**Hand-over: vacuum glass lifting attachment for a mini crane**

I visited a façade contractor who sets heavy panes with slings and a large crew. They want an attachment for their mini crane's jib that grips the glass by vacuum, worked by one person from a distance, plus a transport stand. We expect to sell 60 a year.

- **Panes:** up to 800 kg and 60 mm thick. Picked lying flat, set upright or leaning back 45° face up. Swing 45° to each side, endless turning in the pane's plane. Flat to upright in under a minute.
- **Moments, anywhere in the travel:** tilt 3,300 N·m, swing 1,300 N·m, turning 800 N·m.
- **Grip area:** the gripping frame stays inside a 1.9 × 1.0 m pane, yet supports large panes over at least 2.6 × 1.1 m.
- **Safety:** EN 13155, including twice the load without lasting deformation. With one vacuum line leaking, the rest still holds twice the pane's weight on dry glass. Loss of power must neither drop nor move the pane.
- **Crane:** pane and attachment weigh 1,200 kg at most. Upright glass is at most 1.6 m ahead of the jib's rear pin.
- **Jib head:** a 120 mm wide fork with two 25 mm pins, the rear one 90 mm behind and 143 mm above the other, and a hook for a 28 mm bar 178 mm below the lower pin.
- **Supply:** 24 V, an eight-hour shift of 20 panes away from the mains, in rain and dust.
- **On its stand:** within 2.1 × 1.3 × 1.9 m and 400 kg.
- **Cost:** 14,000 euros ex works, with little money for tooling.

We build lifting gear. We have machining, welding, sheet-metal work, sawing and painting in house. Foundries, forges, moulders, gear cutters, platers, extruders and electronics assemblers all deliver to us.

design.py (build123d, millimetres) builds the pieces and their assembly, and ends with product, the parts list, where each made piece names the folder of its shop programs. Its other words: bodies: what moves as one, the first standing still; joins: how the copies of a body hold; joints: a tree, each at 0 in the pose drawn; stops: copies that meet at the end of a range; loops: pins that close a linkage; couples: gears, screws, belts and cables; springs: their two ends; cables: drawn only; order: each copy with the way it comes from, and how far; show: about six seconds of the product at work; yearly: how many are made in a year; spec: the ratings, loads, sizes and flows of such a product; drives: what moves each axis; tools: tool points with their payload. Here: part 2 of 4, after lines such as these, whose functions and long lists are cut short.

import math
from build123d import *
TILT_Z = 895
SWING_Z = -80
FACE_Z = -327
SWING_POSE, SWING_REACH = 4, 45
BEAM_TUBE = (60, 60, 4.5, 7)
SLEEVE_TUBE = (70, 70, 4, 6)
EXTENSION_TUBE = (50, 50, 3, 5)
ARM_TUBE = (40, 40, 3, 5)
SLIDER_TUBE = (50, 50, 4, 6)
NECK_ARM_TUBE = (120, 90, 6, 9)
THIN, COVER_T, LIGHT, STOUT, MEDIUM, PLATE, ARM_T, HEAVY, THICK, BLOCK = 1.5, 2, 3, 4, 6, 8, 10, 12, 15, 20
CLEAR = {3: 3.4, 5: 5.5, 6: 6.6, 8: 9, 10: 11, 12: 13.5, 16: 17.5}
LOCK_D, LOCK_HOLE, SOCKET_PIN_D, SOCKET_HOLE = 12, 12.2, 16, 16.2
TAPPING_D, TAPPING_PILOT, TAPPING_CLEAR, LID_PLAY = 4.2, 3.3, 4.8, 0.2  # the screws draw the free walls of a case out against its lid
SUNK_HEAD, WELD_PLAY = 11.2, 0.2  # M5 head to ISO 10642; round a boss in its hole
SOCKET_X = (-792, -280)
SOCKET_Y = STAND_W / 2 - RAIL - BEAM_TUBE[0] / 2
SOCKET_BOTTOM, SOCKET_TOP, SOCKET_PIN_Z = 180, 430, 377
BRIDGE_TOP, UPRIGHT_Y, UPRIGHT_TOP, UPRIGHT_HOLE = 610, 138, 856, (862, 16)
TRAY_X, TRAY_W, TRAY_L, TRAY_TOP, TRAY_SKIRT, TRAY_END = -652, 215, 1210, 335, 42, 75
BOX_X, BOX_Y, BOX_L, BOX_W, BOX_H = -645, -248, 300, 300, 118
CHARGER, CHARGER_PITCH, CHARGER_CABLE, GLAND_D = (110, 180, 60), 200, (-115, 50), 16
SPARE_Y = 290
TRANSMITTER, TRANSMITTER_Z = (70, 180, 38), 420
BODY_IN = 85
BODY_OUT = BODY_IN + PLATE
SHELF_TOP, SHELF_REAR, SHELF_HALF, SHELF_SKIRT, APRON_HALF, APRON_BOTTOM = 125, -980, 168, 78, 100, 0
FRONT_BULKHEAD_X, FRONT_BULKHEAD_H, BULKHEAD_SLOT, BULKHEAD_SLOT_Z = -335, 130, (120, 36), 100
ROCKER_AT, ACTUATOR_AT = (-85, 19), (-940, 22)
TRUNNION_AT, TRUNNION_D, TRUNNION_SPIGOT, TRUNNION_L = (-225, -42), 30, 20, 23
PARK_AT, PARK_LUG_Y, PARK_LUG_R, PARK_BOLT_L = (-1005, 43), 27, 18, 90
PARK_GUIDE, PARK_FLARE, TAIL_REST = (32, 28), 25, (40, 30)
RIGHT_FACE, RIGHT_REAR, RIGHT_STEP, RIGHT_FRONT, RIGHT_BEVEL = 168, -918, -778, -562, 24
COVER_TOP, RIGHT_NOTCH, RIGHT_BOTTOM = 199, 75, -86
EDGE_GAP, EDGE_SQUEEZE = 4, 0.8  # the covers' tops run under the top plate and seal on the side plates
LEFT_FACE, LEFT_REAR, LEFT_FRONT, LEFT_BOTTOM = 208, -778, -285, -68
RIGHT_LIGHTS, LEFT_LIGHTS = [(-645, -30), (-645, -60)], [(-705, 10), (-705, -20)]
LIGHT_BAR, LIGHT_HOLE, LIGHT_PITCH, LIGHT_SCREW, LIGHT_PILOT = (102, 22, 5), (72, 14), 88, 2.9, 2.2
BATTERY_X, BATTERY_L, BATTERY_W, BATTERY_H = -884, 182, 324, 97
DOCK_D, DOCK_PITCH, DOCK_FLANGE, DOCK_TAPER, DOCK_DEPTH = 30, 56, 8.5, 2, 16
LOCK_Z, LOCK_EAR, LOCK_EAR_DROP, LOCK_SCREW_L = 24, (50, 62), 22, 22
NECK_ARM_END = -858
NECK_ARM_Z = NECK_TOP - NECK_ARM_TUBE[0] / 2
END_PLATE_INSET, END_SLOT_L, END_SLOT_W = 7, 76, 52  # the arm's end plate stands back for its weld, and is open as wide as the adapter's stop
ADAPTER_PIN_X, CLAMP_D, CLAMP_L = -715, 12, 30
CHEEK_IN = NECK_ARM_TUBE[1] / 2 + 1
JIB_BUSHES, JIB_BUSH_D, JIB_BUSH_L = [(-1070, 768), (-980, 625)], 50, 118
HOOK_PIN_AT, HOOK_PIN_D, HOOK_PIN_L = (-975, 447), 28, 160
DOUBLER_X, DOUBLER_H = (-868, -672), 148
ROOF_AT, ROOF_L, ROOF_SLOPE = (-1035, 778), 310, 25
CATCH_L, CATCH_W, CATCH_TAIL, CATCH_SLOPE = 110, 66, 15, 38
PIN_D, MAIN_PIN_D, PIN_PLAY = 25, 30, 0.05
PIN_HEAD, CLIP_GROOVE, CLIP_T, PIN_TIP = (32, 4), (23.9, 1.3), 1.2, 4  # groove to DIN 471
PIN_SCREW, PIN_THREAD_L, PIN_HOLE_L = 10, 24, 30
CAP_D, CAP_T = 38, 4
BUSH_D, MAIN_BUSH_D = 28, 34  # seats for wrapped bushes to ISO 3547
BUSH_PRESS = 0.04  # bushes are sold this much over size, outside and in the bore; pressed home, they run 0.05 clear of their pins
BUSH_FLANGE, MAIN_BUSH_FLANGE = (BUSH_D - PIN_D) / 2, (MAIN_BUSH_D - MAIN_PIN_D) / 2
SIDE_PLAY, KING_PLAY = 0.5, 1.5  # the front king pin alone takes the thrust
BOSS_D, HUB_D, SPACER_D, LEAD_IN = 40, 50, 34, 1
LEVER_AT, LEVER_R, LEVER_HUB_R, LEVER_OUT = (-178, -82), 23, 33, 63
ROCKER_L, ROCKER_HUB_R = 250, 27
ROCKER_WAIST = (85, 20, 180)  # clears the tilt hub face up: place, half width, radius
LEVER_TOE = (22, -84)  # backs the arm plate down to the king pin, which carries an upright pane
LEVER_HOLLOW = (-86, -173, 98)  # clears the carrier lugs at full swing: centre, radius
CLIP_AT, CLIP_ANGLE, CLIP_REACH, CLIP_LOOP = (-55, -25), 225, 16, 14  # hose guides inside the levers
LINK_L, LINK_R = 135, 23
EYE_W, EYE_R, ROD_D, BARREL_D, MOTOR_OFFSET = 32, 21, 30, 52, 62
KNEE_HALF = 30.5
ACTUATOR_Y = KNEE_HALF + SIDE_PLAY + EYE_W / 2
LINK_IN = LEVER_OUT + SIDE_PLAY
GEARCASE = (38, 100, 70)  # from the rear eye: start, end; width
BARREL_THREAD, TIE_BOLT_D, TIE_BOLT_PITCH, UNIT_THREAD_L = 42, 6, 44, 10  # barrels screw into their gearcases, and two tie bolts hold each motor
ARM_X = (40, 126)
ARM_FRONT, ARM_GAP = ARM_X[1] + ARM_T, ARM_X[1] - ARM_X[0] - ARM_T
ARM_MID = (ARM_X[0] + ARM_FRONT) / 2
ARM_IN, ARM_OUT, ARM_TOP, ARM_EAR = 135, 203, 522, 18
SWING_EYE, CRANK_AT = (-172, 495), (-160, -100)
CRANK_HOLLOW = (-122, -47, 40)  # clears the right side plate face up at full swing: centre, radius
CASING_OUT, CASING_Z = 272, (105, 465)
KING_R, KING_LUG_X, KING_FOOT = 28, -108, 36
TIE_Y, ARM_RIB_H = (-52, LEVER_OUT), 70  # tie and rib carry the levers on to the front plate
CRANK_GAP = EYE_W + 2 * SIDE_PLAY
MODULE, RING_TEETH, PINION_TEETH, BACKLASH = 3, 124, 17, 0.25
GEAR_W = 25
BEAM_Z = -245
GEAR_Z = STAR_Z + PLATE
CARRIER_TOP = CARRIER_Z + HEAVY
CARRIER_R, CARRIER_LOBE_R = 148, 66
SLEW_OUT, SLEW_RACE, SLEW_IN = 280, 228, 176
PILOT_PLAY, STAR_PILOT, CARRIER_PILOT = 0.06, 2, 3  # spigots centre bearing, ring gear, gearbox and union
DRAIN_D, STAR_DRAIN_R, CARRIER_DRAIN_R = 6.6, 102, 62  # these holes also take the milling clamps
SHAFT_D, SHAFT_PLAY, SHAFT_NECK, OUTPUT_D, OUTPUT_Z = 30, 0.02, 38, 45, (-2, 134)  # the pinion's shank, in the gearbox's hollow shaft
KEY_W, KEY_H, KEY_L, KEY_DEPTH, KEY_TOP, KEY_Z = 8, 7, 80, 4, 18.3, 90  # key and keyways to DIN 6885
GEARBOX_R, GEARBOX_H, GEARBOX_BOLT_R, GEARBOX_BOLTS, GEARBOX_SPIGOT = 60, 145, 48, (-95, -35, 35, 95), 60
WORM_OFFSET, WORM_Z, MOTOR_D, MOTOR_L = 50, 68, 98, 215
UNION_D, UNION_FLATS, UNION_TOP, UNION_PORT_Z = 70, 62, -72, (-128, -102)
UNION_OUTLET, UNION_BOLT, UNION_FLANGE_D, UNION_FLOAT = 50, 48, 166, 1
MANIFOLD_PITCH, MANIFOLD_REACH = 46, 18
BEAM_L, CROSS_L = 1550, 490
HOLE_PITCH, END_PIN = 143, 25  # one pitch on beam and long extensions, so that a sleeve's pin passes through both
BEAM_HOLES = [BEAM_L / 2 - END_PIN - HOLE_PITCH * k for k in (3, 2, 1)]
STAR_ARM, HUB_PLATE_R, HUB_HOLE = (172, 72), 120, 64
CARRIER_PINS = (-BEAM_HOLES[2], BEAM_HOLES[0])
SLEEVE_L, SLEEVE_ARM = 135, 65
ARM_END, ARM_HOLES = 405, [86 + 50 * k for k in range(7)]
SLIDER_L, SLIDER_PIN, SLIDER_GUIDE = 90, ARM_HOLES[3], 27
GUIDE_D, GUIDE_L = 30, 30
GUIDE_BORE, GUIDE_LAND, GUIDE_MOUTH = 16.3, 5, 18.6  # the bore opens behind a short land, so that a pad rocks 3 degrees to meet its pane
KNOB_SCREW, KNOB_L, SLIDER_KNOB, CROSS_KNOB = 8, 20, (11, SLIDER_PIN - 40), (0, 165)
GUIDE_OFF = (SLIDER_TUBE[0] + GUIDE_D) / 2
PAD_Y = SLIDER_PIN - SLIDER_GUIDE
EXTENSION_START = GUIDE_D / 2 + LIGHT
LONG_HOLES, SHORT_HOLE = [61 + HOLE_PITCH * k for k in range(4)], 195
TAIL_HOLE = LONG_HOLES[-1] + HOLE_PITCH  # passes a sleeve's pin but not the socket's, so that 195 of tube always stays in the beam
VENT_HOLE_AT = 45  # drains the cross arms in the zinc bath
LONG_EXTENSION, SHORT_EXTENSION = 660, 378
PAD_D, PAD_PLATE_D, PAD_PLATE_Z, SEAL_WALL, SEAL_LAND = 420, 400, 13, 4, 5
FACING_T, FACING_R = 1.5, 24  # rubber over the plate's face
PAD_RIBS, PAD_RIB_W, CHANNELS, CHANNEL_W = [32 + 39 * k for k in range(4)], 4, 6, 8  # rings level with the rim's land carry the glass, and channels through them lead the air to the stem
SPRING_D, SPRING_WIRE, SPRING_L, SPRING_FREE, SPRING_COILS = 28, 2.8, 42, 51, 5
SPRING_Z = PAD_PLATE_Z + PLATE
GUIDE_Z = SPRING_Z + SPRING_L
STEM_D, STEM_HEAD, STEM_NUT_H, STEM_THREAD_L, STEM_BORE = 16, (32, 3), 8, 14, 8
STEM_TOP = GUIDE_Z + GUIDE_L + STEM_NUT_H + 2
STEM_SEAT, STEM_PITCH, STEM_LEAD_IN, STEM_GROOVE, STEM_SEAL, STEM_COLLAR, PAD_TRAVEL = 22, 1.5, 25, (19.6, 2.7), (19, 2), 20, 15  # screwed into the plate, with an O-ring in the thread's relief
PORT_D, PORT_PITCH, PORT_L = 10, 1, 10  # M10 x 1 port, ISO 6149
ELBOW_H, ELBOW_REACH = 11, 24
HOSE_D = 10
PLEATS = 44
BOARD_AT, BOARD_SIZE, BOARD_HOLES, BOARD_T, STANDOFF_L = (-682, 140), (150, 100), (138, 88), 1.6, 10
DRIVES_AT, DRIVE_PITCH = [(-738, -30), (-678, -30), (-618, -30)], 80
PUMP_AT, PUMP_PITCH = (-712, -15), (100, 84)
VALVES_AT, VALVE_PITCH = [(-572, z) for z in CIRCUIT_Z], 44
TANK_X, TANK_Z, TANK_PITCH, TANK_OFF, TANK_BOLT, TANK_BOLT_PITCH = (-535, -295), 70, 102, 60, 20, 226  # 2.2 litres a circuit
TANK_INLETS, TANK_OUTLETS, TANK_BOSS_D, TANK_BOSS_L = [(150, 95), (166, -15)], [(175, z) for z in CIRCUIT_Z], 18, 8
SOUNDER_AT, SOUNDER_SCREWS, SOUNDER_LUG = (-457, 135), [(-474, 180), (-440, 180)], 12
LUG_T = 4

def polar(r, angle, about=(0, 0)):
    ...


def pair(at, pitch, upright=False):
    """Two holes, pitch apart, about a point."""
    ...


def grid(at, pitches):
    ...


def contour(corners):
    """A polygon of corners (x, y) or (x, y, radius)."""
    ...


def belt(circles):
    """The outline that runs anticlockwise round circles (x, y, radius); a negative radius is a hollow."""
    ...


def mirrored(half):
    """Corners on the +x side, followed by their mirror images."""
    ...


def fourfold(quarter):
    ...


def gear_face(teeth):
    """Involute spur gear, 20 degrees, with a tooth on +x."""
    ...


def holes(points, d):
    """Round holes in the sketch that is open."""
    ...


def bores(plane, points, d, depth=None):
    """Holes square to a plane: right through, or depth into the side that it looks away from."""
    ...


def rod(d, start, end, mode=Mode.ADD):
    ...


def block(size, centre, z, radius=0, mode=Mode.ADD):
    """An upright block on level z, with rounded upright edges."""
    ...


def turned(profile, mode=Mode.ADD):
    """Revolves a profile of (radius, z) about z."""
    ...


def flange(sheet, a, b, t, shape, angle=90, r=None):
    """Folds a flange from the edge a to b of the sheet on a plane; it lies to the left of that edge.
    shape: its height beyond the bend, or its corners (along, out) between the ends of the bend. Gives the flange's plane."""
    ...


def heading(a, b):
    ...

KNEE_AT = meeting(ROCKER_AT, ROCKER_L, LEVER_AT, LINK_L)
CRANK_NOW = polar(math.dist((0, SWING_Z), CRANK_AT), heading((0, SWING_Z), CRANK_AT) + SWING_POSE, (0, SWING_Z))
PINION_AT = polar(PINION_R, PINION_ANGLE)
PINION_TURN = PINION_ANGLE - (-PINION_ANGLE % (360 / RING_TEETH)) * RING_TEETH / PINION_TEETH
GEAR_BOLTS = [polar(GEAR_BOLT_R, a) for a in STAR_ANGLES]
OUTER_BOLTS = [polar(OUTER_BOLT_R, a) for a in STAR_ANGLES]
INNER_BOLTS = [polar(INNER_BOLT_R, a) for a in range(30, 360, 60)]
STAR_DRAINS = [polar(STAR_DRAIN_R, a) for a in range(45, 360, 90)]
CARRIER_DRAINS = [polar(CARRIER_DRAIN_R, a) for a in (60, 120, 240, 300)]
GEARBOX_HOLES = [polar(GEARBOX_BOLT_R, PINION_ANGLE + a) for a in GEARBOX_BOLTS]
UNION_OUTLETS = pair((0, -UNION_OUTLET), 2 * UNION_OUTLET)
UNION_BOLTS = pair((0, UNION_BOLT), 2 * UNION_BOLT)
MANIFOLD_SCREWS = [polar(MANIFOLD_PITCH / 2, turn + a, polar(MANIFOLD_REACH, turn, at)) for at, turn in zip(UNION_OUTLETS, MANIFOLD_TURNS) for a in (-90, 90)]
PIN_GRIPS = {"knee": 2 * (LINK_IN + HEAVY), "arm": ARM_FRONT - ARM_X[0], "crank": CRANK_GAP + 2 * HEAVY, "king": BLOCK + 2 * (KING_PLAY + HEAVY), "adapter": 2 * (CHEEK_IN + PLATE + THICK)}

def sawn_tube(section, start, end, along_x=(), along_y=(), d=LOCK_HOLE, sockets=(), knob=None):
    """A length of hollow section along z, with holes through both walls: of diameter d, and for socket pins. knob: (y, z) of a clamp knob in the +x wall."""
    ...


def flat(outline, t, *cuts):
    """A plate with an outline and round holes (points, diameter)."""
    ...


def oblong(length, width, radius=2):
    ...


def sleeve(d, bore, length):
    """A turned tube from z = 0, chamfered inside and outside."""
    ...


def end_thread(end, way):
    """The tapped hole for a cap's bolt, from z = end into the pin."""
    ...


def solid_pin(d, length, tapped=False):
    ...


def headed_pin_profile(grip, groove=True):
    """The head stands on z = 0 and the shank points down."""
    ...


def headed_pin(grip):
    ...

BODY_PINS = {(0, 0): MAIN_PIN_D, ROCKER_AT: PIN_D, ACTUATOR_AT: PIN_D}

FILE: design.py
def make_adapter_cheek():
    front, low, high = DOUBLER_X[1], NECK_ARM_Z - DOUBLER_H / 2, NECK_ARM_Z + DOUBLER_H / 2
    outline = belt([(-690, 450, 0), (front, low, 0), (front, high, 0), (-735, high, 0), (-735, 645, 0), (*JIB_BUSHES[0], 32), (*JIB_BUSHES[1], 35),
                    (-942, 565, -18), (-950, 520, -26), (*HOOK_PIN_AT, 28), (-940, 418, 15), (-835, 433, 30)])
    return flat(outline, PLATE, (JIB_BUSHES, JIB_BUSH_D + 0.3), ([HOOK_PIN_AT], HOOK_PIN_D + 0.3), ([(ADAPTER_PIN_X, NECK_ARM_Z)], PIN_D))


def make_adapter_doubler():
    return flat(oblong(DOUBLER_X[1] - DOUBLER_X[0], DOUBLER_H, 8), THICK, ([(ADAPTER_PIN_X - sum(DOUBLER_X) / 2, 0)], PIN_D))


WEB_X = (DOUBLER_X[1] - 4 + NECK_ARM_END) / 2


def make_adapter_web():
    return flat(oblong(2 * (WEB_X - NECK_ARM_END), 2 * CHEEK_IN, 1), HEAVY, ([(ADAPTER_PIN_X - WEB_X, 0)], CLAMP_D))


def make_adapter_stop():
    high = NECK_ARM_TUBE[0] / 2 + 1 + PLATE
    return flat(contour(mirrored([(CHEEK_IN, -high), (CHEEK_IN, high), (END_SLOT_W / 2, high), (END_SLOT_W / 2, -46, 25)])), PLATE)


def make_adapter_roof():
    return flat(oblong(ROOF_L, 2 * CHEEK_IN, 1), MEDIUM)


def make_adapter_catch():
    """A tongue that leads the jib's hook onto the hook pin."""
    return flat(oblong(CATCH_L, CATCH_W, 4), MEDIUM)


def make_jib_bush():
    return sleeve(JIB_BUSH_D, PIN_D + 1, JIB_BUSH_L)


def make_hook_pin():
    return solid_pin(HOOK_PIN_D, HOOK_PIN_L)


LINCH_D, LINCH_Z = 6, -PIN_GRIPS["adapter"] - 6


def make_adapter_pin():
    with BuildPart() as pin:
        turned(headed_pin_profile(PIN_GRIPS["adapter"], groove=False))
        bores(Plane.YZ, [(0, LINCH_Z)], LINCH_D + 0.2)
    return pin.part


# ---------------------------------------------------------------- tilt linkage
PIN_L = 2 * BODY_OUT  # both caps bear on the side plates
HUB_L = 2 * (BODY_IN - SIDE_PLAY - BUSH_FLANGE)
TILT_HUB_L = 2 * (BODY_IN - SIDE_PLAY - MAIN_BUSH_FLANGE)
KING_TUBE_L = ARM_GAP - 2 * (SIDE_PLAY + BUSH_FLANGE)
LEVER_IN, KNEE_TUBE_L, SPACER_L = LEVER_OUT - HEAVY, 2 * (KNEE_HALF - HEAVY), BODY_IN - LINK_IN


def make_main_pin():
    return solid_pin(MAIN_PIN_D - PIN_PLAY, PIN_L, tapped=True)


def make_body_pin():
    return solid_pin(PIN_D - PIN_PLAY, PIN_L, tapped=True)


def make_pin_cap():
    return flat(Face(Wire.make_circle(CAP_D / 2)), CAP_T, ([(0, 0)], CLEAR[PIN_SCREW]))


def make_knee_pin():
    return headed_pin(PIN_GRIPS["knee"])


def make_arm_pin():
    return headed_pin(PIN_GRIPS["arm"])


def make_crank_pin():
    return headed_pin(PIN_GRIPS["crank"])


def make_king_pin():
    return headed_pin(PIN_GRIPS["king"])


def make_tilt_hub():
    return sleeve(HUB_D, MAIN_BUSH_D, TILT_HUB_L)


def make_rocker_hub():
    return sleeve(BOSS_D, BUSH_D, HUB_L)


def make_king_tube():
    return sleeve(BOSS_D, BUSH_D, KING_TUBE_L)


def make_knee_tube():
    return sleeve(SPACER_D, PIN_D + 1, KNEE_TUBE_L)


def make_eye_spacer():
    return sleeve(SPACER_D, PIN_D, SPACER_L)


def make_middle_spacer():
    return sleeve(SPACER_D, PIN_D, 2 * KNEE_HALF)


def make_rocker_plate():
    at, half, r = ROCKER_WAIST
    outline = belt([(0, 0, ROCKER_HUB_R), (at, -half - r, -r), (ROCKER_L, 0, LINK_R), (at, half + r, -r)])
    return flat(outline, HEAVY, ([(0, 0)], BOSS_D + 0.2), ([(ROCKER_L, 0)], PIN_D))


def make_tilt_link():
    return flat(belt([(0, 0, LINK_R), (LINK_L, 0, LINK_R)]), HEAVY, ([(0, 0), (LINK_L, 0)], BUSH_D))


def make_tilt_lever():
    x, z, r = LEVER_HOLLOW
    outline = belt([(*LEVER_TOE, 0), (ARM_X[0], LEVER_TOE[1], 0), (ARM_X[0], ARM_EAR, 0), (0, 0, LEVER_HUB_R), (*LEVER_AT, LEVER_R), (x, z, -r), (-12, -74, -28)])
    return flat(outline, HEAVY, ([(0, 0)], HUB_D + 0.2), ([LEVER_AT], PIN_D), ([CLIP_AT], CLEAR[5]))


# ---------------------------------------------------------------- swing
def make_king_lug():
    """Nothing stands behind it between the levers, so it is reamed and bushed from the rear."""
    return flat(belt([(LEVER_IN, -66, 0), (LEVER_IN, -30, 0), (-LEVER_IN, -30, 0), (-LEVER_IN, -66, 0), (0, SWING_Z, KING_R + 2)]), BLOCK, ([(0, SWING_Z)], BUSH_D))


def make_arm_plate():
    ear = LEVER_OUT + 4
    outline = contour([(22, -112, 20), (ear, LEVER_TOE[1] - 8, 8), (ear, ARM_EAR, 3), (-ear, ARM_EAR, 3), (-ear, -14, 8), (-ARM_IN, -14, 24), (-ARM_IN, ARM_TOP, 20),
                       (-ARM_OUT, ARM_TOP, 20), (-ARM_OUT, 12, 110), (-79, -112, 60)])
    return flat(outline, ARM_T, ([(0, SWING_Z), SWING_EYE], PIN_D))


def make_arm_tie():
    return flat(oblong(ARM_GAP, TIE_Y[1] - TIE_Y[0], 1), BLOCK)


def make_arm_rib():
    return flat(oblong(ARM_GAP, ARM_RIB_H, 1), HEAVY)


def make_swing_casing():
    t, (low, high) = LIGHT, CASING_Z
    x0, x1, top, deep = ARM_X[0] + 2 * t, ARM_FRONT - 2 * t, high - 2 * t, CASING_OUT - ARM_OUT - 2 * t
    long, wide = top - low - 2, x1 - x0 - 4
    stitches = [c for k in range(3) for s in [long / 2 + (k - 1) * 112] for c in ((s - 38, deep), (s - 38, deep - 6), (s + 38, deep - 6), (s + 38, deep))]
    with BuildPart() as casing:
        extrude(contour([(x0, low), (x1, low), (x1, top), (x0, top)]), t)
        flange(Plane.XY, (x0, low), (x0, top - 2), t, [(0, deep), *stitches, (long, deep)], -90)
        flange(Plane.XY, (x1, top - 2), (x1, low), t, [(0, deep), *stitches, (long, deep)], -90)
        flange(Plane.XY, (x0 + 2, top), (x1 - 2, top), t, [(0, deep), (wide / 2 - 13, deep), (wide / 2 - 13, 18, 12), (wide / 2 + 13, 18, 12), (wide / 2 + 13, deep), (wide, deep)], -90)
    return casing.part


def make_crank_lug():
    y, z, r = CRANK_HOLLOW
    outline = belt([(40, CARRIER_TOP, 0), (0, SWING_Z, KING_R), (y, z, -r), (*CRANK_AT, EYE_R + 1), (-85, CARRIER_TOP, 0)])
    return flat(outline, HEAVY, ([(0, SWING_Z)], BOSS_D + 0.2), ([CRANK_AT], PIN_D))


def make_carrier_lug():
    return flat(belt([(KING_FOOT, CARRIER_TOP, 0), (0, SWING_Z, KING_R - 2), (-KING_FOOT, CARRIER_TOP, 0)]), HEAVY, ([(0, SWING_Z)], PIN_D))


# ---------------------------------------------------------------- rotation
def carrier_blank(seat_d):
    """The whole thickness, standing on z = 0, with a gearbox seat of this diameter."""
    with BuildPart() as plate:
        with BuildSketch() as union_hole:
            Circle(UNION_D / 2 + UNION_FLOAT)
            Rectangle(UNION_FLATS + 2 * UNION_FLOAT, 2 * UNION_D, mode=Mode.INTERSECT)
        with BuildSketch():
            add(belt([(0, 0, CARRIER_R), (*PINION_AT, CARRIER_LOBE_R)]))
            holes(INNER_BOLTS, CLEAR[12])
            holes(CARRIER_DRAINS, DRAIN_D)
            holes([PINION_AT], seat_d)
            holes([(PINION_AT[0] + x, PINION_AT[1] + y) for x, y in GEARBOX_HOLES], CLEAR[8])
        extrude(amount=CARRIER_PILOT + HEAVY)
        extrude(union_hole.sketch, CARRIER_PILOT + HEAVY, mode=Mode.SUBTRACT)
    return plate.part


def make_carrier_plate():
    """The bearing's seat is z = 0, with its spigot below."""
    spigot = (SLEW_IN - PILOT_PLAY) / 2
    with BuildPart() as plate:
        add(carrier_blank(GEARBOX_SPIGOT).moved(Location((0, 0, -CARRIER_PILOT))))
        turned([(spigot, -CARRIER_PILOT), (2 * CARRIER_R, -CARRIER_PILOT), (2 * CARRIER_R, 0), (spigot, 0)], Mode.SUBTRACT)
    return plate.part


def make_ring_gear():
    return flat(gear_face(RING_TEETH), GEAR_W, ([(0, 0)], SLEW_OUT), (GEAR_BOLTS, 10))


PINION_Z = GEAR_Z + 1
SHAFT_SHOULDER, SHAFT_END = CARRIER_TOP + OUTPUT_Z[0] - PINION_Z, CARRIER_TOP + OUTPUT_Z[1] - 1 - PINION_Z


def key_prism(mode):
    """The key where it lies in the pinion's shank."""
    with BuildSketch(Plane.YZ.offset(SHAFT_D / 2 - KEY_DEPTH)) as outline:
        with Locations((0, KEY_Z)):
            SlotOverall(KEY_L, KEY_W, rotation=90)
    extrude(outline.sketch, KEY_H, mode=mode)


def make_pinion():
    """Teeth and shank are one piece; a cap draws its shoulder against the gearbox's hollow shaft."""
    r = (SHAFT_D - SHAFT_PLAY) / 2
    with BuildPart() as pinion:
        extrude(gear_face(PINION_TEETH), GEAR_W)
        turned([(0, GEAR_W), (SHAFT_NECK / 2, GEAR_W), (SHAFT_NECK / 2, SHAFT_SHOULDER), (r, SHAFT_SHOULDER), (r, SHAFT_END - LEAD_IN), (r - LEAD_IN, SHAFT_END), (0, SHAFT_END)])
        key_prism(Mode.SUBTRACT)
        end_thread(SHAFT_END, -1)
    return pinion.part


# ---------------------------------------------------------------- pad frame
def star_blank():
    outline = contour(fourfold([(STAR_ARM[0], -STAR_ARM[1], 16), (*STAR_ARM, 16), (96, 96, 40)]))
    return flat(outline, PLATE + STAR_PILOT, (GEAR_BOLTS + OUTER_BOLTS, CLEAR[10]), (UNION_BOLTS, CLEAR[8]), (UNION_OUTLETS, 16), (MANIFOLD_SCREWS, 5), (STAR_DRAINS, DRAIN_D))


def make_star_plate():
    """A raised ring centres the bearing's outer ring round it and the union's flange within it."""
    with BuildPart() as plate:
        add(star_blank())
        for inner, outer in ((0, UNION_FLANGE_D / 2), ((SLEW_RACE - PILOT_PLAY) / 2, SLEW_OUT)):
            turned([(inner, PLATE), (outer, PLATE), (outer, PLATE + STAR_PILOT), (inner, PLATE + STAR_PILOT)], Mode.SUBTRACT)
    return plate.part


def make_hub_plate():
    arm = BEAM_TUBE[0] / 2 - 6
    return flat(contour(fourfold([(HUB_PLATE_R, -arm, 5), (HUB_PLATE_R, arm, 5), (arm, arm, 55)])), MEDIUM, ([(0, 0)], HUB_HOLE))


def make_beam():
    return sawn_tube(BEAM_TUBE, -BEAM_L / 2, BEAM_L / 2, [s * x for s in (-1, 1) for x in BEAM_HOLES], sockets=[s * (BEAM_L / 2 - END_PIN) for s in (-1, 1)])


def make_cross_arm():
    return sawn_tube(BEAM_TUBE, BEAM_TUBE[0] / 2, CROSS_L / 2, [VENT_HOLE_AT], sockets=[CROSS_L / 2 - END_PIN], knob=CROSS_KNOB)


def make_carrier_sleeve():
    return sawn_tube(SLEEVE_TUBE, END_PIN - SLEEVE_L, END_PIN, [0])


def make_carrier_arm():
    return sawn_tube(ARM_TUBE, SLEEVE_TUBE[0] / 2, ARM_END, ARM_HOLES)


def make_slider():
    return sawn_tube(SLIDER_TUBE, SLIDER_PIN + END_PIN - SLIDER_L, SLIDER_PIN + END_PIN, [SLIDER_PIN], knob=SLIDER_KNOB)


def make_long_extension():
    return sawn_tube(EXTENSION_TUBE, EXTENSION_START, LONG_EXTENSION, [TAIL_HOLE], d=CLEAR[LOCK_D], sockets=LONG_HOLES)


def make_short_extension():
    return sawn_tube(EXTENSION_TUBE, EXTENSION_START, SHORT_EXTENSION, sockets=[SHORT_HOLE])


def make_stem_guide():
    r, bore = GUIDE_D / 2, GUIDE_BORE / 2
    with BuildPart() as guide:
        turned([(bore + 0.5, 0), (r - 0.5, 0), (r, 0.5), (r, GUIDE_L - 0.5), (r - 0.5, GUIDE_L), (GUIDE_MOUTH / 2, GUIDE_L), (bore, GUIDE_LAND), (bore, 0.5)])
    return guide.part


# ---------------------------------------------------------------- pad
def make_pad_plate():
    with BuildPart() as plate:
        turned([(STEM_LEAD_IN / 2, 0), (PAD_PLATE_D / 2, 0), (PAD_PLATE_D / 2, PLATE), (STEM_SEAT / 2, PLATE), (STEM_SEAT / 2, (STEM_LEAD_IN - STEM_SEAT) / 2)])
    return plate.part


RIM, LIP = PAD_PLATE_D / 2, PAD_D / 2
FACING_Z = PAD_PLATE_Z - FACING_T
SEAL_FACE = [(FACING_R, PAD_PLATE_Z), (FACING_R + 0.5, FACING_Z), (RIM - 14, FACING_Z), (RIM - 13, SEAL_LAND), (RIM, SEAL_LAND), (LIP - 3, 0), (LIP, 0)]
SEAL_BACK = [(LIP, 1), (RIM + SEAL_WALL + 0.5, 7), (RIM + SEAL_WALL, SPRING_Z + 3), (RIM - 9.8, SPRING_Z + 3), (RIM - 10, SPRING_Z)]


def pad_ribs():
    half = PAD_RIB_W / 2
    channel = contour(mirrored([(CHANNEL_W / 2 + 1, SEAL_LAND), (CHANNEL_W / 2, FACING_Z)])).moved(Plane.YZ.location)
    with BuildPart() as ribs:
        for r in PAD_RIBS:
            turned([(r - half, SEAL_LAND), (r + half, SEAL_LAND), (r + half + 1, FACING_Z), (r - half - 1, FACING_Z)])
        for k in range(CHANNELS // 2):
            extrude(channel.rotate(Axis.Z, 360 * k / CHANNELS), RIM, both=True, mode=Mode.SUBTRACT)
    return ribs.part


def make_pad_seal():
    ribs = pad_ribs()
    with BuildPart() as seal:
        turned([*SEAL_FACE, *SEAL_BACK, (RIM, SPRING_Z), (RIM, PAD_PLATE_Z)])
        add(ribs)
    return seal.part


STEM_FOOT, STEM_RELIEF = PAD_PLATE_Z - STEM_HEAD[1], PAD_PLATE_Z + STEM_GROOVE[1]


def make_pad_stem():
    r, groove, seat, collar, core = (STEM_D - PIN_PLAY) / 2, STEM_GROOVE[0] / 2, STEM_SEAT / 2, STEM_COLLAR / 2, (PORT_D - PORT_PITCH) / 2
    with BuildPart() as stem:
        turned([(STEM_BORE / 2, PAD_PLATE_Z), (groove, PAD_PLATE_Z), (groove, STEM_RELIEF), (seat, STEM_RELIEF), (seat, SPRING_Z), (collar, SPRING_Z + seat - collar),
                (collar, GUIDE_Z - PAD_TRAVEL), (r, GUIDE_Z - PAD_TRAVEL), (r, STEM_TOP - 1), (r - 1, STEM_TOP), (PORT_D / 2, STEM_TOP),
                (PORT_D / 2, STEM_TOP - PORT_L), (core, STEM_TOP - PORT_L), (core, STEM_TOP - PORT_L - 4), (STEM_BORE / 2, STEM_TOP - PORT_L - 4.3)])
        hexagon(STEM_HEAD[0], STEM_FOOT, STEM_HEAD[1])
        bores(Plane.XY, [(0, 0)], STEM_BORE)
    return stem.part


def make_pad_spring():
    with BuildPart() as spring:
        turned([(SPRING_D / 2 - SPRING_WIRE, 0), (SPRING_D / 2, 0), (SPRING_D / 2, SPRING_L), (SPRING_D / 2 - SPRING_WIRE, SPRING_L)])
    return spring.part


# ---------------------------------------------------------------- standard fasteners
HEX = {5: (8, 3.5), 8: (13, 5.3), 10: (16, 6.4), 12: (18, 7.5), 16: (24, 10)}
WELD_NUT_H = {8: 6.5, 16: 13}


def hexagon(flats, z, high):
    extrude(contour([polar(flats / math.sqrt(3), a) for a in range(0, 360, 60)]).moved(Location((0, 0, z))), high, dir=(0, 0, 1))


def shank(d, length):
    turned([(0, -length), (d / 2 - 0.6, -length), (d / 2, 0.6 - length), (d / 2, 0), (0, 0)])


def hex_bolt(d, length):
    with BuildPart() as bolt:
        shank(d, length)
        hexagon(HEX[d][0], 0, HEX[d][1])
    return bolt.part


def cap_screw(d, length, head_d, head_h, crown=0.5):
    with BuildPart() as screw:
        shank(d, length)
        turned([(0, 0), (head_d / 2, 0), (head_d / 2, head_h - crown), (head_d / 2 - crown, head_h), (0, head_h)])
        extrude(contour([polar(0.42 * d, a) for a in range(0, 360, 60)]).moved(Location((0, 0, head_h))), head_h / 2, dir=(0, 0, -1), mode=Mode.SUBTRACT)
    return screw.part


def sunk_screw(d, length):
    with BuildPart() as screw:
        shank(d, length)
        turned([(0, 0), (SUNK_HEAD / 2, 0), (0, -SUNK_HEAD / 2)])
        extrude(contour([polar(0.35 * d, a) for a in range(0, 360, 60)]), 2, dir=(0, 0, -1), mode=Mode.SUBTRACT)
    return screw.part


def hex_nut(d, high, collar=0):
    with BuildPart() as nut:
        hexagon(HEX[d][0], 0, high)
        if collar:
            turned([(0, high), (0.47 * HEX[d][0], high), (0.4 * HEX[d][0], high + collar), (0, high + collar)])
        bores(Plane.XY, [(0, 0)], d)
    return nut.part


def ring(d, bore, high):
    return flat(Face(Wire.make_circle(d / 2)), high, ([(0, 0)], bore))


def circlip(groove, d):
    with BuildPart() as clip:
        add(ring(d, groove, CLIP_T))
        block((d, 3, CLIP_T), (d / 2, 0), 0, mode=Mode.SUBTRACT)
    return clip.part


def flanged_bush(bore, seat, flange_d, length):
    """The flange stands on z = 0 and the sleeve points down."""
    r, b, t = (seat + BUSH_PRESS) / 2, (bore + BUSH_PRESS) / 2, (seat - bore) / 2
    with BuildPart() as bush:
        turned([(b, t - length), (r - 0.5, t - length), (r, t + 1 - length), (r, 0), (flange_d / 2, 0), (flange_d / 2, t - 0.5), (flange_d / 2 - 0.5, t), (b + 0.5, t), (b, t - 0.5)])
    return bush.part


def plain_bush(length):
    return sleeve(BUSH_D + BUSH_PRESS, PIN_D + BUSH_PRESS, length)


def star_grip(z, high):
    extrude(belt([(*polar(r, a + turn), round_r) for a in range(0, 360, 60) for r, turn, round_r in ((13, 0, 5), (20, 30, -5))]).moved(Location((0, 0, z))), high, dir=(0, 0, 1))


def lock_pin(d, grip, star=False):
    r = d / 2
    knob = [(r + 1, 33)] if star else [(19, 21, 2), (19, 33, 4)]
    with BuildPart() as pin:
        turned([(0, -grip - 14), (r - 1, -grip - 14), (r, -grip - 13), (r, 0), (r + 3, 0), (r + 3, 8), (r + 1, 10), (r + 1, 18), *knob, (6, 33), (6, 36), (0, 36)])
        if star:
            star_grip(20, 13)
        for side in (-1, 1):
            add(Solid.make_cylinder(1.6, 1.6, Plane((side * (r - 0.9), 0, -grip - 1.8), z_dir=(side, 0, 0))))
    return pin.part


def make_clamp_knob():
    with BuildPart() as knob:
        shank(KNOB_SCREW, KNOB_L)
        rod(14, (0, 0, 0), (0, 0, 10))
        star_grip(10, 13)
    return knob.part


def make_hose_guide():
    """Its screw hole is at the origin, and the hose runs along y."""
    with BuildPart() as guide:
        block((CLIP_REACH + 7, 12, 2), ((CLIP_REACH - 7) / 2, 0), 0, 2)
        rod(CLIP_LOOP - 0.2, (CLIP_REACH, -6, CLIP_LOOP / 2), (CLIP_REACH, 6, CLIP_LOOP / 2))
        bores(Plane.XZ, [(CLIP_REACH, CLIP_LOOP / 2)], HOSE_D + 1)
        bores(Plane.XY, [(0, 0)], CLEAR[5])
    return guide.part


def make_linch_pin():
    eye = make_linch_ring()
    with BuildPart() as pin:
        rod(LINCH_D, (-22, 0, 0), (16, 0, 0))
        rod(11, (14, 0, 0), (24, 0, 0))
        add(eye, mode=Mode.SUBTRACT)
    return pin.part


def make_linch_ring():
    with BuildPart() as wire:
        add(Solid.make_torus(20, 1.25, Plane((0, 0, -4.3))))
    return wire.part


def make_battery_lock():
    with BuildPart() as lock:
        shank(8, LOCK_SCREW_L)
        rod(20, (0, 0, 0), (0, 0, 14))
        rod(12, (0, 0, 14), (0, 0, 30))
        block((62, 8, 12), (0, 0), 28, 3)
    return lock.part

def make_stem_seal():
    with BuildPart() as seal:
        add(Solid.make_torus((STEM_SEAL[0] + STEM_SEAL[1]) / 2, STEM_SEAL[1] / 2))
    return seal.part


def make_elbow():
    with BuildPart() as elbow:
        shank(PORT_D, 7)
        hexagon(14, 0, 4)
        rod(13, (0, 0, 4), (0, 0, ELBOW_H + 7))
        rod(13.6, (0, 0, ELBOW_H), (ELBOW_REACH, 0, ELBOW_H))
        rod(6, (0, 0, -7), (0, 0, ELBOW_H + 3), Mode.SUBTRACT)
        rod(5.6, (0, 0, ELBOW_H), (ELBOW_REACH, 0, ELBOW_H), Mode.SUBTRACT)
        rod(HOSE_D, (ELBOW_REACH - 10, 0, ELBOW_H), (ELBOW_REACH, 0, ELBOW_H), Mode.SUBTRACT)
    return elbow.part


def make_hose_plug():
    """The hose is pushed over its tail, above z = 0."""
    with BuildPart() as plug:
        turned([(2.5, -22), (3.5, -22), (4, -20), (4, -16), (3.2, -15), (3.2, -13), (4.5, -12), (4.5, -4), (6, -4), (6, 0), (3.2, 0), (3.2, 12), (2.5, 12)])
    return plug.part


def make_hose_coupling():
    with BuildPart() as coupling:
        turned([(2.5, 12), (3.2, 12), (3.2, 0), (7, 0), (7, -18), (8.5, -18), (8.5, -36), (4.6, -36), (4.6, -18), (2.5, -16)])
    return coupling.part


def make_pad_cover():
    """Cloth over the sealing face; its hem is gathered on elastic over the back of the plate."""
    hem, shoulder = RIM - 30, SPRING_Z + 3
    with BuildPart() as cover:
        turned([(0, -1), (LIP + 1, -1), (LIP + 1, PAD_PLATE_Z), (LIP - 4, shoulder + 1.5), (hem + 6, shoulder + 1.5), (hem, SPRING_Z + 1), (hem, SPRING_Z), (hem + 1, SPRING_Z),
                (hem + 7, shoulder + 0.3), (LIP - 5, shoulder + 0.3), (LIP, PAD_PLATE_Z - 0.5), (LIP, 0), (0, 0)])
        ridge = [(hem + 2, SPRING_Z + 2.2), (hem + 6.4, shoulder + 0.9), (LIP - 4.5, shoulder + 0.9), (LIP + 0.4, PAD_PLATE_Z), (LIP + 0.8, SPRING_Z), (LIP - 6, shoulder + 6.5), (hem + 14, shoulder + 6), (hem + 2, shoulder + 2)]
        pleat = Solid.extrude(contour(ridge).moved(Plane.XZ.offset(-2).location), (0, -4, 0))
        add([pleat.rotate(Axis.Z, 360 * k / PLEATS + 2 * math.sin(2.4 * k)) for k in range(PLEATS)])
    return cover.part


# ---------------------------------------------------------------- bought drives
def tie_bolts(face, way):
    """Both ends of a motor's two tie bolts, where they stand out of its face."""
    return [[tuple(Vector(face) + Vector(0, 0, s * TIE_BOLT_PITCH / 2) + Vector(way) * out) for out in (0, UNIT_THREAD_L)] for s in (-1, 1)]


ACTUATOR_BOLTS = tie_bolts((GEARCASE[1], 0, -MOTOR_OFFSET), (-1, 0, 0))
BARREL_END = [(GEARCASE[1] - out, 0, 0) for out in (0, UNIT_THREAD_L)]


def make_gearcase():
    """Rear eye at the origin, stroke along x, motor below."""
    start, end, wide = GEARCASE
    with BuildPart() as case:
        extrude(belt([(0, 0, wide / 2), (0, -MOTOR_OFFSET, wide / 2 - 2)]).moved(Plane.YZ.offset(start).location), end - start, dir=(1, 0, 0))
        extrude(belt([(0, 0, EYE_R), (start, -EYE_R - 4, 0), (start, EYE_R + 4, 0)]).moved(Plane.XZ.offset(-EYE_W / 2).location), EYE_W, dir=(0, -1, 0))
        rod(18, (start - 24, 0, -MOTOR_OFFSET), (start, 0, -MOTOR_OFFSET))
        for y, z in grid((0, -MOTOR_OFFSET / 2), (wide - 18, MOTOR_OFFSET)):
            rod(9, (start - 3, y, z), (start, y, z))
        bores(Plane.XZ, [(0, 0)], PIN_D)
        rod(BARREL_THREAD, *BARREL_END, Mode.SUBTRACT)
        for ends in ACTUATOR_BOLTS:
            rod(TIE_BOLT_D, *ends, Mode.SUBTRACT)
    return case.part


def make_actuator_motor():
    with BuildPart() as motor:
        rod(60, (GEARCASE[1], 0, -MOTOR_OFFSET), (GEARCASE[1] + 112, 0, -MOTOR_OFFSET))
        chamfer(motor.edges().sort_by(Axis.X)[-1], 3)
        for ends in ACTUATOR_BOLTS:
            rod(TIE_BOLT_D, *ends)
    return motor.part


def barrel(d, length):
    with BuildPart() as tube:
        rod(d, (GEARCASE[1], 0, 0), (length, 0, 0))
        chamfer(tube.edges().sort_by(Axis.X)[-1], 2)
        rod(BARREL_THREAD, *BARREL_END)
        rod(ROD_D + 0.1, (GEARCASE[1] + 4, 0, 0), (length, 0, 0), Mode.SUBTRACT)
    return tube.part


def push_rod(length):
    """Eye at the origin, rod toward -x."""
    with BuildPart() as push:
        rod(ROD_D, (-length, 0, 0), (0, 0, 0))
        rod(2 * EYE_R, (0, -EYE_W / 2, 0), (0, EYE_W / 2, 0))
        bores(Plane.XZ, [(0, 0)], PIN_D)
    return push.part


WORM_HALF, BELL_L = 72, 66
BELL_BOLTS = tie_bolts((WORM_OFFSET, -WORM_HALF - BELL_L, WORM_Z), (0, 1, 0))


def make_worm_gearbox():
    """Stands on its flange at z = 0, output axis z."""
    r, top, bore, spigot = GEARBOX_R, GEARBOX_H, OUTPUT_D / 2 + 0.05, (GEARBOX_SPIGOT - PILOT_PLAY) / 2
    ribs = [c for z in range(26, 116, 10) for c in ((r, z), (r - 4, z + 1), (r - 4, z + 5), (r, z + 6))]
    with BuildPart() as box:
        turned([(bore, -4), (spigot - 0.5, -4), (spigot, -3.5), (spigot, 0), (r, 0), *ribs, (r, top - 8), (r - 3, top - 6), (31, top - 6), (29, top), (bore, top)])
        rod(66, (WORM_OFFSET, -WORM_HALF, WORM_Z), (WORM_OFFSET, WORM_HALF, WORM_Z))
        rod(48, (WORM_OFFSET, WORM_HALF, WORM_Z), (WORM_OFFSET, WORM_HALF + 6, WORM_Z))
        add(Solid.make_cone(33, MOTOR_D / 2 - 2, 22, Plane((WORM_OFFSET, -WORM_HALF, WORM_Z), z_dir=(0, -1, 0))))
        rod(MOTOR_D - 4, (WORM_OFFSET, -WORM_HALF - 22, WORM_Z), (WORM_OFFSET, -WORM_HALF - BELL_L, WORM_Z))
        for a in range(0, 360, 45):
            rod(9, (*polar(r - 13, a), top - 6), (*polar(r - 13, a), top - 2))
        bores(Plane.XY, [(0, 0)], 2 * bore)
        bores(Plane.XY.offset(18), GEARBOX_HOLES, 8, 18)
        for ends in BELL_BOLTS:
            rod(TIE_BOLT_D, *ends, Mode.SUBTRACT)
    return box.part


def make_rotation_motor():
    start, r = -WORM_HALF - BELL_L, MOTOR_D / 2
    with BuildPart() as motor:
        rod(MOTOR_D - 4, (WORM_OFFSET, start, WORM_Z), (WORM_OFFSET, start - MOTOR_L + 70, WORM_Z))
        rod(MOTOR_D, (WORM_OFFSET, start - MOTOR_L + 70, WORM_Z), (WORM_OFFSET, start - MOTOR_L, WORM_Z))
        fillet(motor.edges().sort_by(Axis.Y)[0], 4)
        rod(16, (WORM_OFFSET, start - 40, WORM_Z), (WORM_OFFSET, start - 40, WORM_Z + r + 10))
        for ends in BELL_BOLTS:
            rod(TIE_BOLT_D, *ends)
    return motor.part


def make_output_shaft():
    length = OUTPUT_Z[1] - OUTPUT_Z[0]
    with BuildPart() as shaft:
        add(sleeve(OUTPUT_D, SHAFT_D, length).moved(Location((0, 0, OUTPUT_Z[0]))))
        block((KEY_TOP, KEY_W, length), (KEY_TOP / 2, 0), OUTPUT_Z[0], mode=Mode.SUBTRACT)
    return shaft.part


def make_key():
    with BuildPart() as key:
        key_prism(Mode.ADD)
    return key.part


def make_slewing_outer_ring():
    r, out, mid = SLEW_RACE / 2, (SLEW_OUT - PILOT_PLAY) / 2, GEAR_W / 2 + 1
    with BuildPart() as outer:
        turned([(r, 0.5), (r + 0.5, 0), (out - 1, 0), (out, 1), (out, GEAR_W - 1), (out - 1, GEAR_W), (r, GEAR_W), (r, mid + 4), (r + 4, mid), (r, mid - 4)])
        bores(Plane.XY, OUTER_BOLTS, 10)
    return outer.part


def make_slewing_inner_ring():
    r, bore, mid, low = SLEW_RACE / 2 - 0.05, SLEW_IN / 2, GEAR_W / 2 + 1, STAR_PILOT + 1
    with BuildPart() as inner:
        turned([(bore, low), (r, low), (r, mid - 4), (r + 4, mid), (r, mid + 4), (r, GEAR_W + 2), (bore + 0.5, GEAR_W + 2), (bore, GEAR_W + 1.5)])
        bores(Plane.XY, INNER_BOLTS, 12)
    return inner.part


UNION_FLANGE_H, UNION_FACE = 18, UNION_D / 2 - 1.5


def make_union_housing():
    with BuildPart() as housing:
        turned([(20.05, GEAR_Z + UNION_FLANGE_H + 1), (UNION_D / 2, GEAR_Z + UNION_FLANGE_H + 1), (UNION_D / 2, UNION_TOP - 3), (UNION_D / 2 - 3, UNION_TOP), (0, UNION_TOP), (0, UNION_TOP - 12), (25.05, UNION_TOP - 12), (25.05, UNION_TOP - 18.1), (20.05, UNION_TOP - 18.1)])
        block((UNION_FLATS, 2 * UNION_D, 300), (0, 0), -300, mode=Mode.INTERSECT)
        for z in UNION_PORT_Z:
            rod(18, (0, -UNION_FACE, z), (0, -UNION_D, z), Mode.SUBTRACT)
            rod(PORT_D, (0, PORT_L - UNION_FACE, z), (0, -UNION_D, z), Mode.SUBTRACT)
    return housing.part


def make_union_shaft():
    rim = (UNION_FLANGE_D - PILOT_PLAY) / 2
    with BuildPart() as shaft:
        turned([(0, 0), (rim - 0.5, 0), (rim, 0.5), (rim, UNION_FLANGE_H), (20, UNION_FLANGE_H), *((r, UNION_TOP - z - GEAR_Z) for r, z in ((20, 18), (25, 18), (25, 12.1), (0, 12.1)))])
        bores(Plane.XY, UNION_BOLTS, 8)
        bores(Plane.XY.offset(12), UNION_OUTLETS, HOSE_D, 12)
    return shaft.part


MANIFOLD_L, MANIFOLD_H = 40, 38
MANIFOLD_PORTS = grid((0, -MANIFOLD_H / 2 - 2), (17, 17))


def make_manifold():
    """Hangs from z = 0 with its inlet at the origin and four couplings toward +x."""
    with BuildPart() as manifold:
        block((MANIFOLD_L + 8, 34, MANIFOLD_H), (MANIFOLD_L / 2 - 4, 0), -MANIFOLD_H, 3)
        block((16, MANIFOLD_PITCH + 12, LUG_T), (MANIFOLD_REACH, 0), -LUG_T, 3)
        bores(Plane.XY, pair((MANIFOLD_REACH, 0), MANIFOLD_PITCH, True), CLEAR[5])
        bores(Plane.XY, [(0, 0)], HOSE_D, 10)
        for y, z in MANIFOLD_PORTS:
            rod(15, (MANIFOLD_L, y, z), (MANIFOLD_L + 12, y, z))
            rod(HOSE_D, (MANIFOLD_L + 2, y, z), (MANIFOLD_L + 12, y, z), Mode.SUBTRACT)
    return manifold.part


# ---------------------------------------------------------------- bought electrics and vacuum parts; each stands on z = 0
def footed(size, pitch, upright=False, radius=3, foot=LUG_T, extras=(), hole=CLEAR[5]):
    """A housing on a foot with two screw holes. extras: round parts (diameter, from, to)."""
    with BuildPart() as unit:
        block(size, (0, 0), 0, radius)
        block((14, pitch + 12, foot) if upright else (pitch + 12, 14, foot), (0, 0), 0, 3)
        for extra in extras:
            rod(*extra)
        bores(Plane.XY, pair((0, 0), pitch, upright), hole)
    return unit.part


def make_motor_drive():
    with BuildPart() as drive:
        add(footed((52, 66, 26), DRIVE_PITCH, True))
        for x in range(-22, 23, 11):
            block((2, 46, 10), (x, -8), 26)
        block((44, 10, 10), (0, 25), 26)
    return drive.part


def make_pump():
    with BuildPart() as pump:
        block((PUMP_PITCH[0] + 16, PUMP_PITCH[1] + 16, LUG_T), (0, 0), 0, 6)
        block((56, 62, 62), (-28, 0), LUG_T, 6)
        block((60, 64, 14), (-28, 0), LUG_T + 62, 10)
        rod(54, (0, 0, 36), (58, 0, 36))
        for x, y in grid((-28, 0), (44, 48)):
            rod(7, (x, y, LUG_T + 76), (x, y, LUG_T + 79))
        for y in (-14, 14):
            rod(9, (-58, y, 73), (-70, y, 73))
        bores(Plane.XY, grid((0, 0), PUMP_PITCH), CLEAR[5])
    return pump.part


CHECK_L = 30


def make_check_valve():
    with BuildPart() as valve:
        shank(PORT_D, 7)
        hexagon(17, 0, 16)
        rod(13, (0, 0, 16), (0, 0, CHECK_L))
        bores(Plane.XY, [(0, 0)], 5)
    return valve.part


def panel_unit(hole, bezel, deep, radius):
    """Snaps into a cut-out of the cover, whose outer face is z = 0."""
    with BuildPart() as unit:
        block((hole[0] + 10, hole[1] + 8, bezel), (0, 0), 0, radius + 3)
        block((hole[0] - 0.3, hole[1] - 0.3, deep), (0, 0), -deep, radius)
        barb = [(0, -COVER_T), (hole[1] / 2 + 0.4, -COVER_T), (hole[1] / 2 - 0.3, -COVER_T - 3), (0, -COVER_T - 3)]
        extrude(contour(mirrored(barb[1:3])).moved(Plane.YZ.location), 6, both=True)
    return unit.part


def make_light_bar():
    high = LIGHT_BAR[2]
    with BuildPart() as bar:
        block(LIGHT_BAR, (0, 0), 0, 9)
        block((LIGHT_HOLE[0] - 0.3, LIGHT_HOLE[1] - 0.3, 9), (0, 0), -9, LIGHT_HOLE[1] / 2 - 0.2)
        for k in range(-2, 3):
            rod(7, (14 * k, 0, high), (14 * k, 0, high + 2))
        bores(Plane.XY, pair((0, 0), LIGHT_PITCH), LIGHT_SCREW + 0.3)
    return bar.part


def make_grip_valve():
    """The tank's port is beside the coils, the pads' port toward +x, and the blow-off port toward -y."""
    return footed((44, 30, 34), VALVE_PITCH, True, extras=[(24, (8, 0, 34), (8, 0, 74)), (13, (-14, 0, 34), (-14, 0, 40)), (12, (0, 0, 20), (28, 0, 20)), (8, (15, 0, 20), (15, -21, 20))])


def make_transmitter():
    """Two rows of keys for the three axes, grip and release, and a stop button."""
    length, high = TRANSMITTER[1:]
    with BuildPart() as transmitter:
        block(TRANSMITTER, (0, 0), 0, 14)
        fillet(transmitter.faces().sort_by(Axis.Z)[-1].edges(), 5)
        for x, y in (p for k in range(5) for p in pair((0, length / 2 - 22 - 24 * k), 30)):
            rod(17, (x, y, high), (x, y, high + 2))
        rod(28, (0, 28 - length / 2, high), (0, 28 - length / 2, high + 14))
    return transmitter.part


def make_aerial():
    with BuildPart() as aerial:
        shank(GLAND_D, 15)
        turned([(0, 0), (24, 0), (22, 16, 6), (0, 16)])
    return aerial.part


def edge_seal(length):
    """Grips the edge of a cover's top, which lies under z = 0; the side plate is y = 0."""
    half = [(-EDGE_SQUEEZE, 1.5, 2), (EDGE_GAP + 8, 1.5), (EDGE_GAP + 8, 0), (EDGE_GAP, 0)]
    with BuildPart() as seal:
        extrude(contour(half + [(y, -COVER_T - z, *r) for y, z, *r in half[::-1]]).moved(Plane.YZ.location), length / 2, both=True)
    return seal.part


def round_unit(thread, deep, head):
    """A threaded barrel through the cover; head: its profile above the cover."""
    with BuildPart() as unit:
        turned([(0, -deep), (thread / 2 - 1, -deep), (thread / 2 - 1, -12), (thread / 2, -11), (thread / 2, 0), *head])
    return unit.part


def make_dock_socket():
    with BuildPart() as socket:
        add(footed((42, 42, 26), DOCK_PITCH, foot=DOCK_FLANGE, hole=5))
        bores(Plane.XY.offset(14), [(0, 0)], DOCK_D + 0.2, 14)
    return socket.part


def make_cell_pack():
    with BuildPart() as pack:
        block((BATTERY_L - 13, BATTERY_W - 64, BATTERY_H - 10), (0, 0), THIN, 5)
        turned([(0, -DOCK_DEPTH), (DOCK_D / 2 - DOCK_TAPER, -DOCK_DEPTH), (DOCK_D / 2, 0), (DOCK_D / 2, THIN), (0, THIN)])
    return pack.part


def make_sounder():
    with BuildPart() as sounder:
        block((50, 50, 34), (0, 0), -34, 3)
        block((50, 32, SOUNDER_LUG), (0, 39), -SOUNDER_LUG, 3)
        turned([(0, -3), (18, -3), (19, 0), (0, 0)], Mode.SUBTRACT)
        bores(Plane.XY, [(x - SOUNDER_AT[0], z - SOUNDER_AT[1]) for x, z in SOUNDER_SCREWS], 5)
    return sounder.part


def grommet(hole, bore, wall):
    """Its groove takes a wall from z = 0 down."""
    r, b, lip = hole / 2, bore / 2, 1.2
    with BuildPart() as rubber:
        turned([(b, -wall - lip, 0.5), (r + lip, -wall - lip, 0.5), (r + lip, -wall), (r, -wall), (r, 0), (r + lip, 0), (r + lip, lip, 0.5), (b, lip, 0.5)])
    return rubber.part


def make_slot_grommet():
    with BuildPart() as rubber:
        for z, grow, high in ((-1.2, 2.4, 1.2), (0, 0, MEDIUM), (MEDIUM, 2.4, 1.2)):
            with BuildSketch(Plane.XY.offset(z)):
                SlotOverall(*(size + grow for size in BULKHEAD_SLOT))
                SlotOverall(*(size - 4 for size in BULKHEAD_SLOT), mode=Mode.SUBTRACT)
            extrude(amount=high)
    return rubber.part


def make_cord_gland():
    with BuildPart() as gland:
        shank(GLAND_D, 8)
        hexagon(19, 0, 3.5)
        turned([(0, 3.5), (7.6, 3.5), (7.6, 5.5), (10.6, 5.5), (10.6, 25, 4), (0, 25)])
        bores(Plane.XY, [(0, 0)], 7)
    return gland.part


def make_mains_plug():  # EN 50075
    with BuildPart() as plug:
        block((35, 13.7, 30), (0, 0), -38, 5)
        rod(11, (0, 0, -8), (0, 0, 0))
        for x, y in pair((0, 0), 19):
            rod(4, (x, y, -57), (x, y, -38))
    return plug.part


def make_board_spacer():
    with BuildPart() as spacer:
        shank(3, 6)
        hexagon(5.5, 0, STANDOFF_L)
        bores(Plane.XY.offset(STANDOFF_L), [(0, 0)], 3, 7)
    return spacer.part


# ---------------------------------------------------------------- placing
X, Y, Z = Vector(1, 0, 0), Vector(0, 1, 0), Vector(0, 0, 1)
AXIS = Location((0, 0, TILT_Z))
FLIP = Location((0, 0, 0), (0, 180, 0))
SWUNG = AXIS * Pos(0, 0, SWING_Z) * Rot(SWING_POSE, 0, 0) * Pos(0, 0, -SWING_Z - TILT_Z)  # for all that hangs on the king pins
ASIDE, UP = (way.rotate(Axis.X, SWING_POSE) for way in (Y, Z))


def on(origin, z_dir=Z, x_dir=None):
    """A place with its z along z_dir."""
    return Plane(origin, x_dir=Y if x_dir is None and abs(Vector(z_dir).X) > 0.9 else X if x_dir is None else x_dir, z_dir=z_dir).location


def side(y, at=(0, 0), angle=0):
    """For plates drawn in x and z, which reach from y toward the viewer."""
    return AXIS * on((at[0], y, at[1]), -Y) * Rot(0, 0, angle)


def across(x, at=(0, 0)):
    """For plates drawn in y and z, which reach from x forward."""
    return AXIS * on((x, *at), X)


def level(z, at=(0, 0), angle=0):
    return AXIS * Location((*at, z), angle)


def under(z, at=(0, 0)):
    return level(z, at) * FLIP


def outward(s, at, y=BODY_OUT):
    """On the right (-1) or left (1) side of the body, looking out."""
    return AXIS * on((at[0], s * y, at[1]), Y * s, X * -s)


SIDES = (-1, 1)
BOTH = lambda inner, t: (-inner, inner + t)  # the two y of side() for a symmetric pair of plates
FORK_X = TRUNNION_AT[0]
BOX = Location((BOX_X, BOX_Y, TRAY_TOP + LIGHT))
DOCKS = [level(SHELF_TOP, (BATTERY_X, 0)), Location((TRAY_X, SPARE_Y, TRAY_TOP))]
CARRIER_X = [x - SLEEVE_ARM for x in CARRIER_PINS]
ARMS = [(x, s, g * s) for x, g in zip(CARRIER_X, (-1, 1)) for s in SIDES]  # x of the arm, its side, and the side of its stem
PARKED = [(x, s, SOCKET_PIN_Z - (SOCKET_HOLE - SOCKET_PIN_D) / 2 + hole) for x, hole in zip(SOCKET_X, (LONG_HOLES[3], SHORT_HOLE)) for s in SIDES]
PADS = [SWUNG * level(FACE_Z, (x + g * GUIDE_OFF, s * PAD_Y)) for x, s, g in ARMS] + [on((x, s * (SOCKET_Y + FACE_Z - BEAM_Z), z), Y * s, X * -s) for x, s, z in PARKED]
HOSE_ENDS = [(-889, -593, 360), (-854, 494, 270), (-375, -597, 360), (-350, 530, 170)]
COUPLINGS = [SWUNG * AXIS * on((x, y, z), X * -math.copysign(1, x)) for x, y, z in ((-470, -8, -290), (480, 44, -245))]
MAINS_PLUG_AT = (-816, -506, 810)
ELBOW_TURNS = (30, -30, 170, 190, 0, 180, 0, 180)
TILT_AIM = heading(ACTUATOR_AT, KNEE_AT)
TILT_EYES = [AXIS * Location((ACTUATOR_AT[0], s * ACTUATOR_Y, ACTUATOR_AT[1]), (0, -TILT_AIM, 0)) for s in SIDES]
SWING_AIM = heading(SWING_EYE, CRANK_NOW)
SWING_BASE = AXIS * on((ARM_MID, *SWING_EYE), (0, *polar(1, SWING_AIM + 90)), (0, *polar(1, SWING_AIM)))
GEARBOX = SWUNG * level(CARRIER_TOP, PINION_AT)
KING_FRONT = KING_LUG_X + BLOCK + KING_PLAY + HEAVY
PIVOTS = [  # the head of each pin, and its grip
    (outward(-1, KNEE_AT, PIN_GRIPS["knee"] / 2), "knee"), (outward(-1, LEVER_AT, PIN_GRIPS["knee"] / 2), "knee"),
    (across(ARM_FRONT, (0, SWING_Z)), "arm"), (across(ARM_FRONT, SWING_EYE), "arm"),
    (SWUNG * across(ARM_MID + CRANK_GAP / 2 + HEAVY, CRANK_AT), "crank"), (SWUNG * across(KING_FRONT, (0, SWING_Z)), "king")]
PIN_ENDS = [*(outward(s, at, PIN_L / 2) for at in BODY_PINS for s in SIDES), GEARBOX * Pos(0, 0, OUTPUT_Z[1])]
PINION = SWUNG * level(PINION_Z, PINION_AT, PINION_TURN)
UPRIGHTS = [Location((FORK_X, s * UPRIGHT_Y, 0), 90 - 90 * s) for s in SIDES]
PARK_GUIDES = [AXIS * on((SHELF_REAR - PARK_GUIDE[0] / 2, s * PARK_LUG_Y, PARK_AT[1] - PARK_LUG_R - MEDIUM * up), (0, s * out, up), X * s) for s in SIDES for out, up in [polar(1, PARK_FLARE)]]
LIGHTS = [outward(s, at, face) for s, ats, face in zip(SIDES, (RIGHT_LIGHTS, LEFT_LIGHTS), (RIGHT_FACE, LEFT_FACE)) for at in ats]  # red and green on each side
CLIP_WAY = Vector(*polar(1, CLIP_ANGLE)).rotate(Axis.X, 90)
CLIPS = [AXIS * on((CLIP_AT[0], s * LEVER_IN, CLIP_AT[1]), Y * -s, CLIP_WAY) for s in SIDES]
SLIDERS = [SWUNG * AXIS * on((x, 0, BEAM_Z), Y * s, X * -g) for x, s, g in ARMS]
CROSS_ARMS = [SWUNG * AXIS * on((0, 0, BEAM_Z), Y * s) for s in SIDES]
KNOB_SEATS = [*(p * on((SLIDER_TUBE[0] / 2, *SLIDER_KNOB), X) for p in SLIDERS), *(p * on((BEAM_TUBE[0] / 2, *CROSS_KNOB), X) for p in CROSS_ARMS)]
ADAPTER_PIN = outward(1, (ADAPTER_PIN_X, NECK_ARM_Z), PIN_GRIPS["adapter"] / 2)
TANK_PORTS = [AXIS * on((TANK_X[0] - STOUT, *at), -X, -Y) for at in TANK_INLETS + TANK_OUTLETS]
GLANDS = [BOX * on((CHARGER_CABLE[0], s * (BOX_W / 2 - THIN - LID_PLAY), CHARGER_CABLE[1]), Y * s) for s in SIDES]
NECK_GAP = NECK_ARM_TUBE[0] / 2 + 1


def lid_screws(frame, width, pitch, z):
    return [frame * on((x, s * width / 2, z), Y * s) for s in SIDES for x in (-pitch / 2, pitch / 2)]


def fitted_seal(s, rear, front):
    return AXIS * on(((rear + front) / 2, s * BODY_OUT, COVER_TOP), Z, X * s) * edge_seal(front - rear - 10)


def copies_of(piece, places):
    return [piece.moved(place) for place in places]


def swung_copies(piece, places):
    return copies_of(piece, [SWUNG * place for place in places])
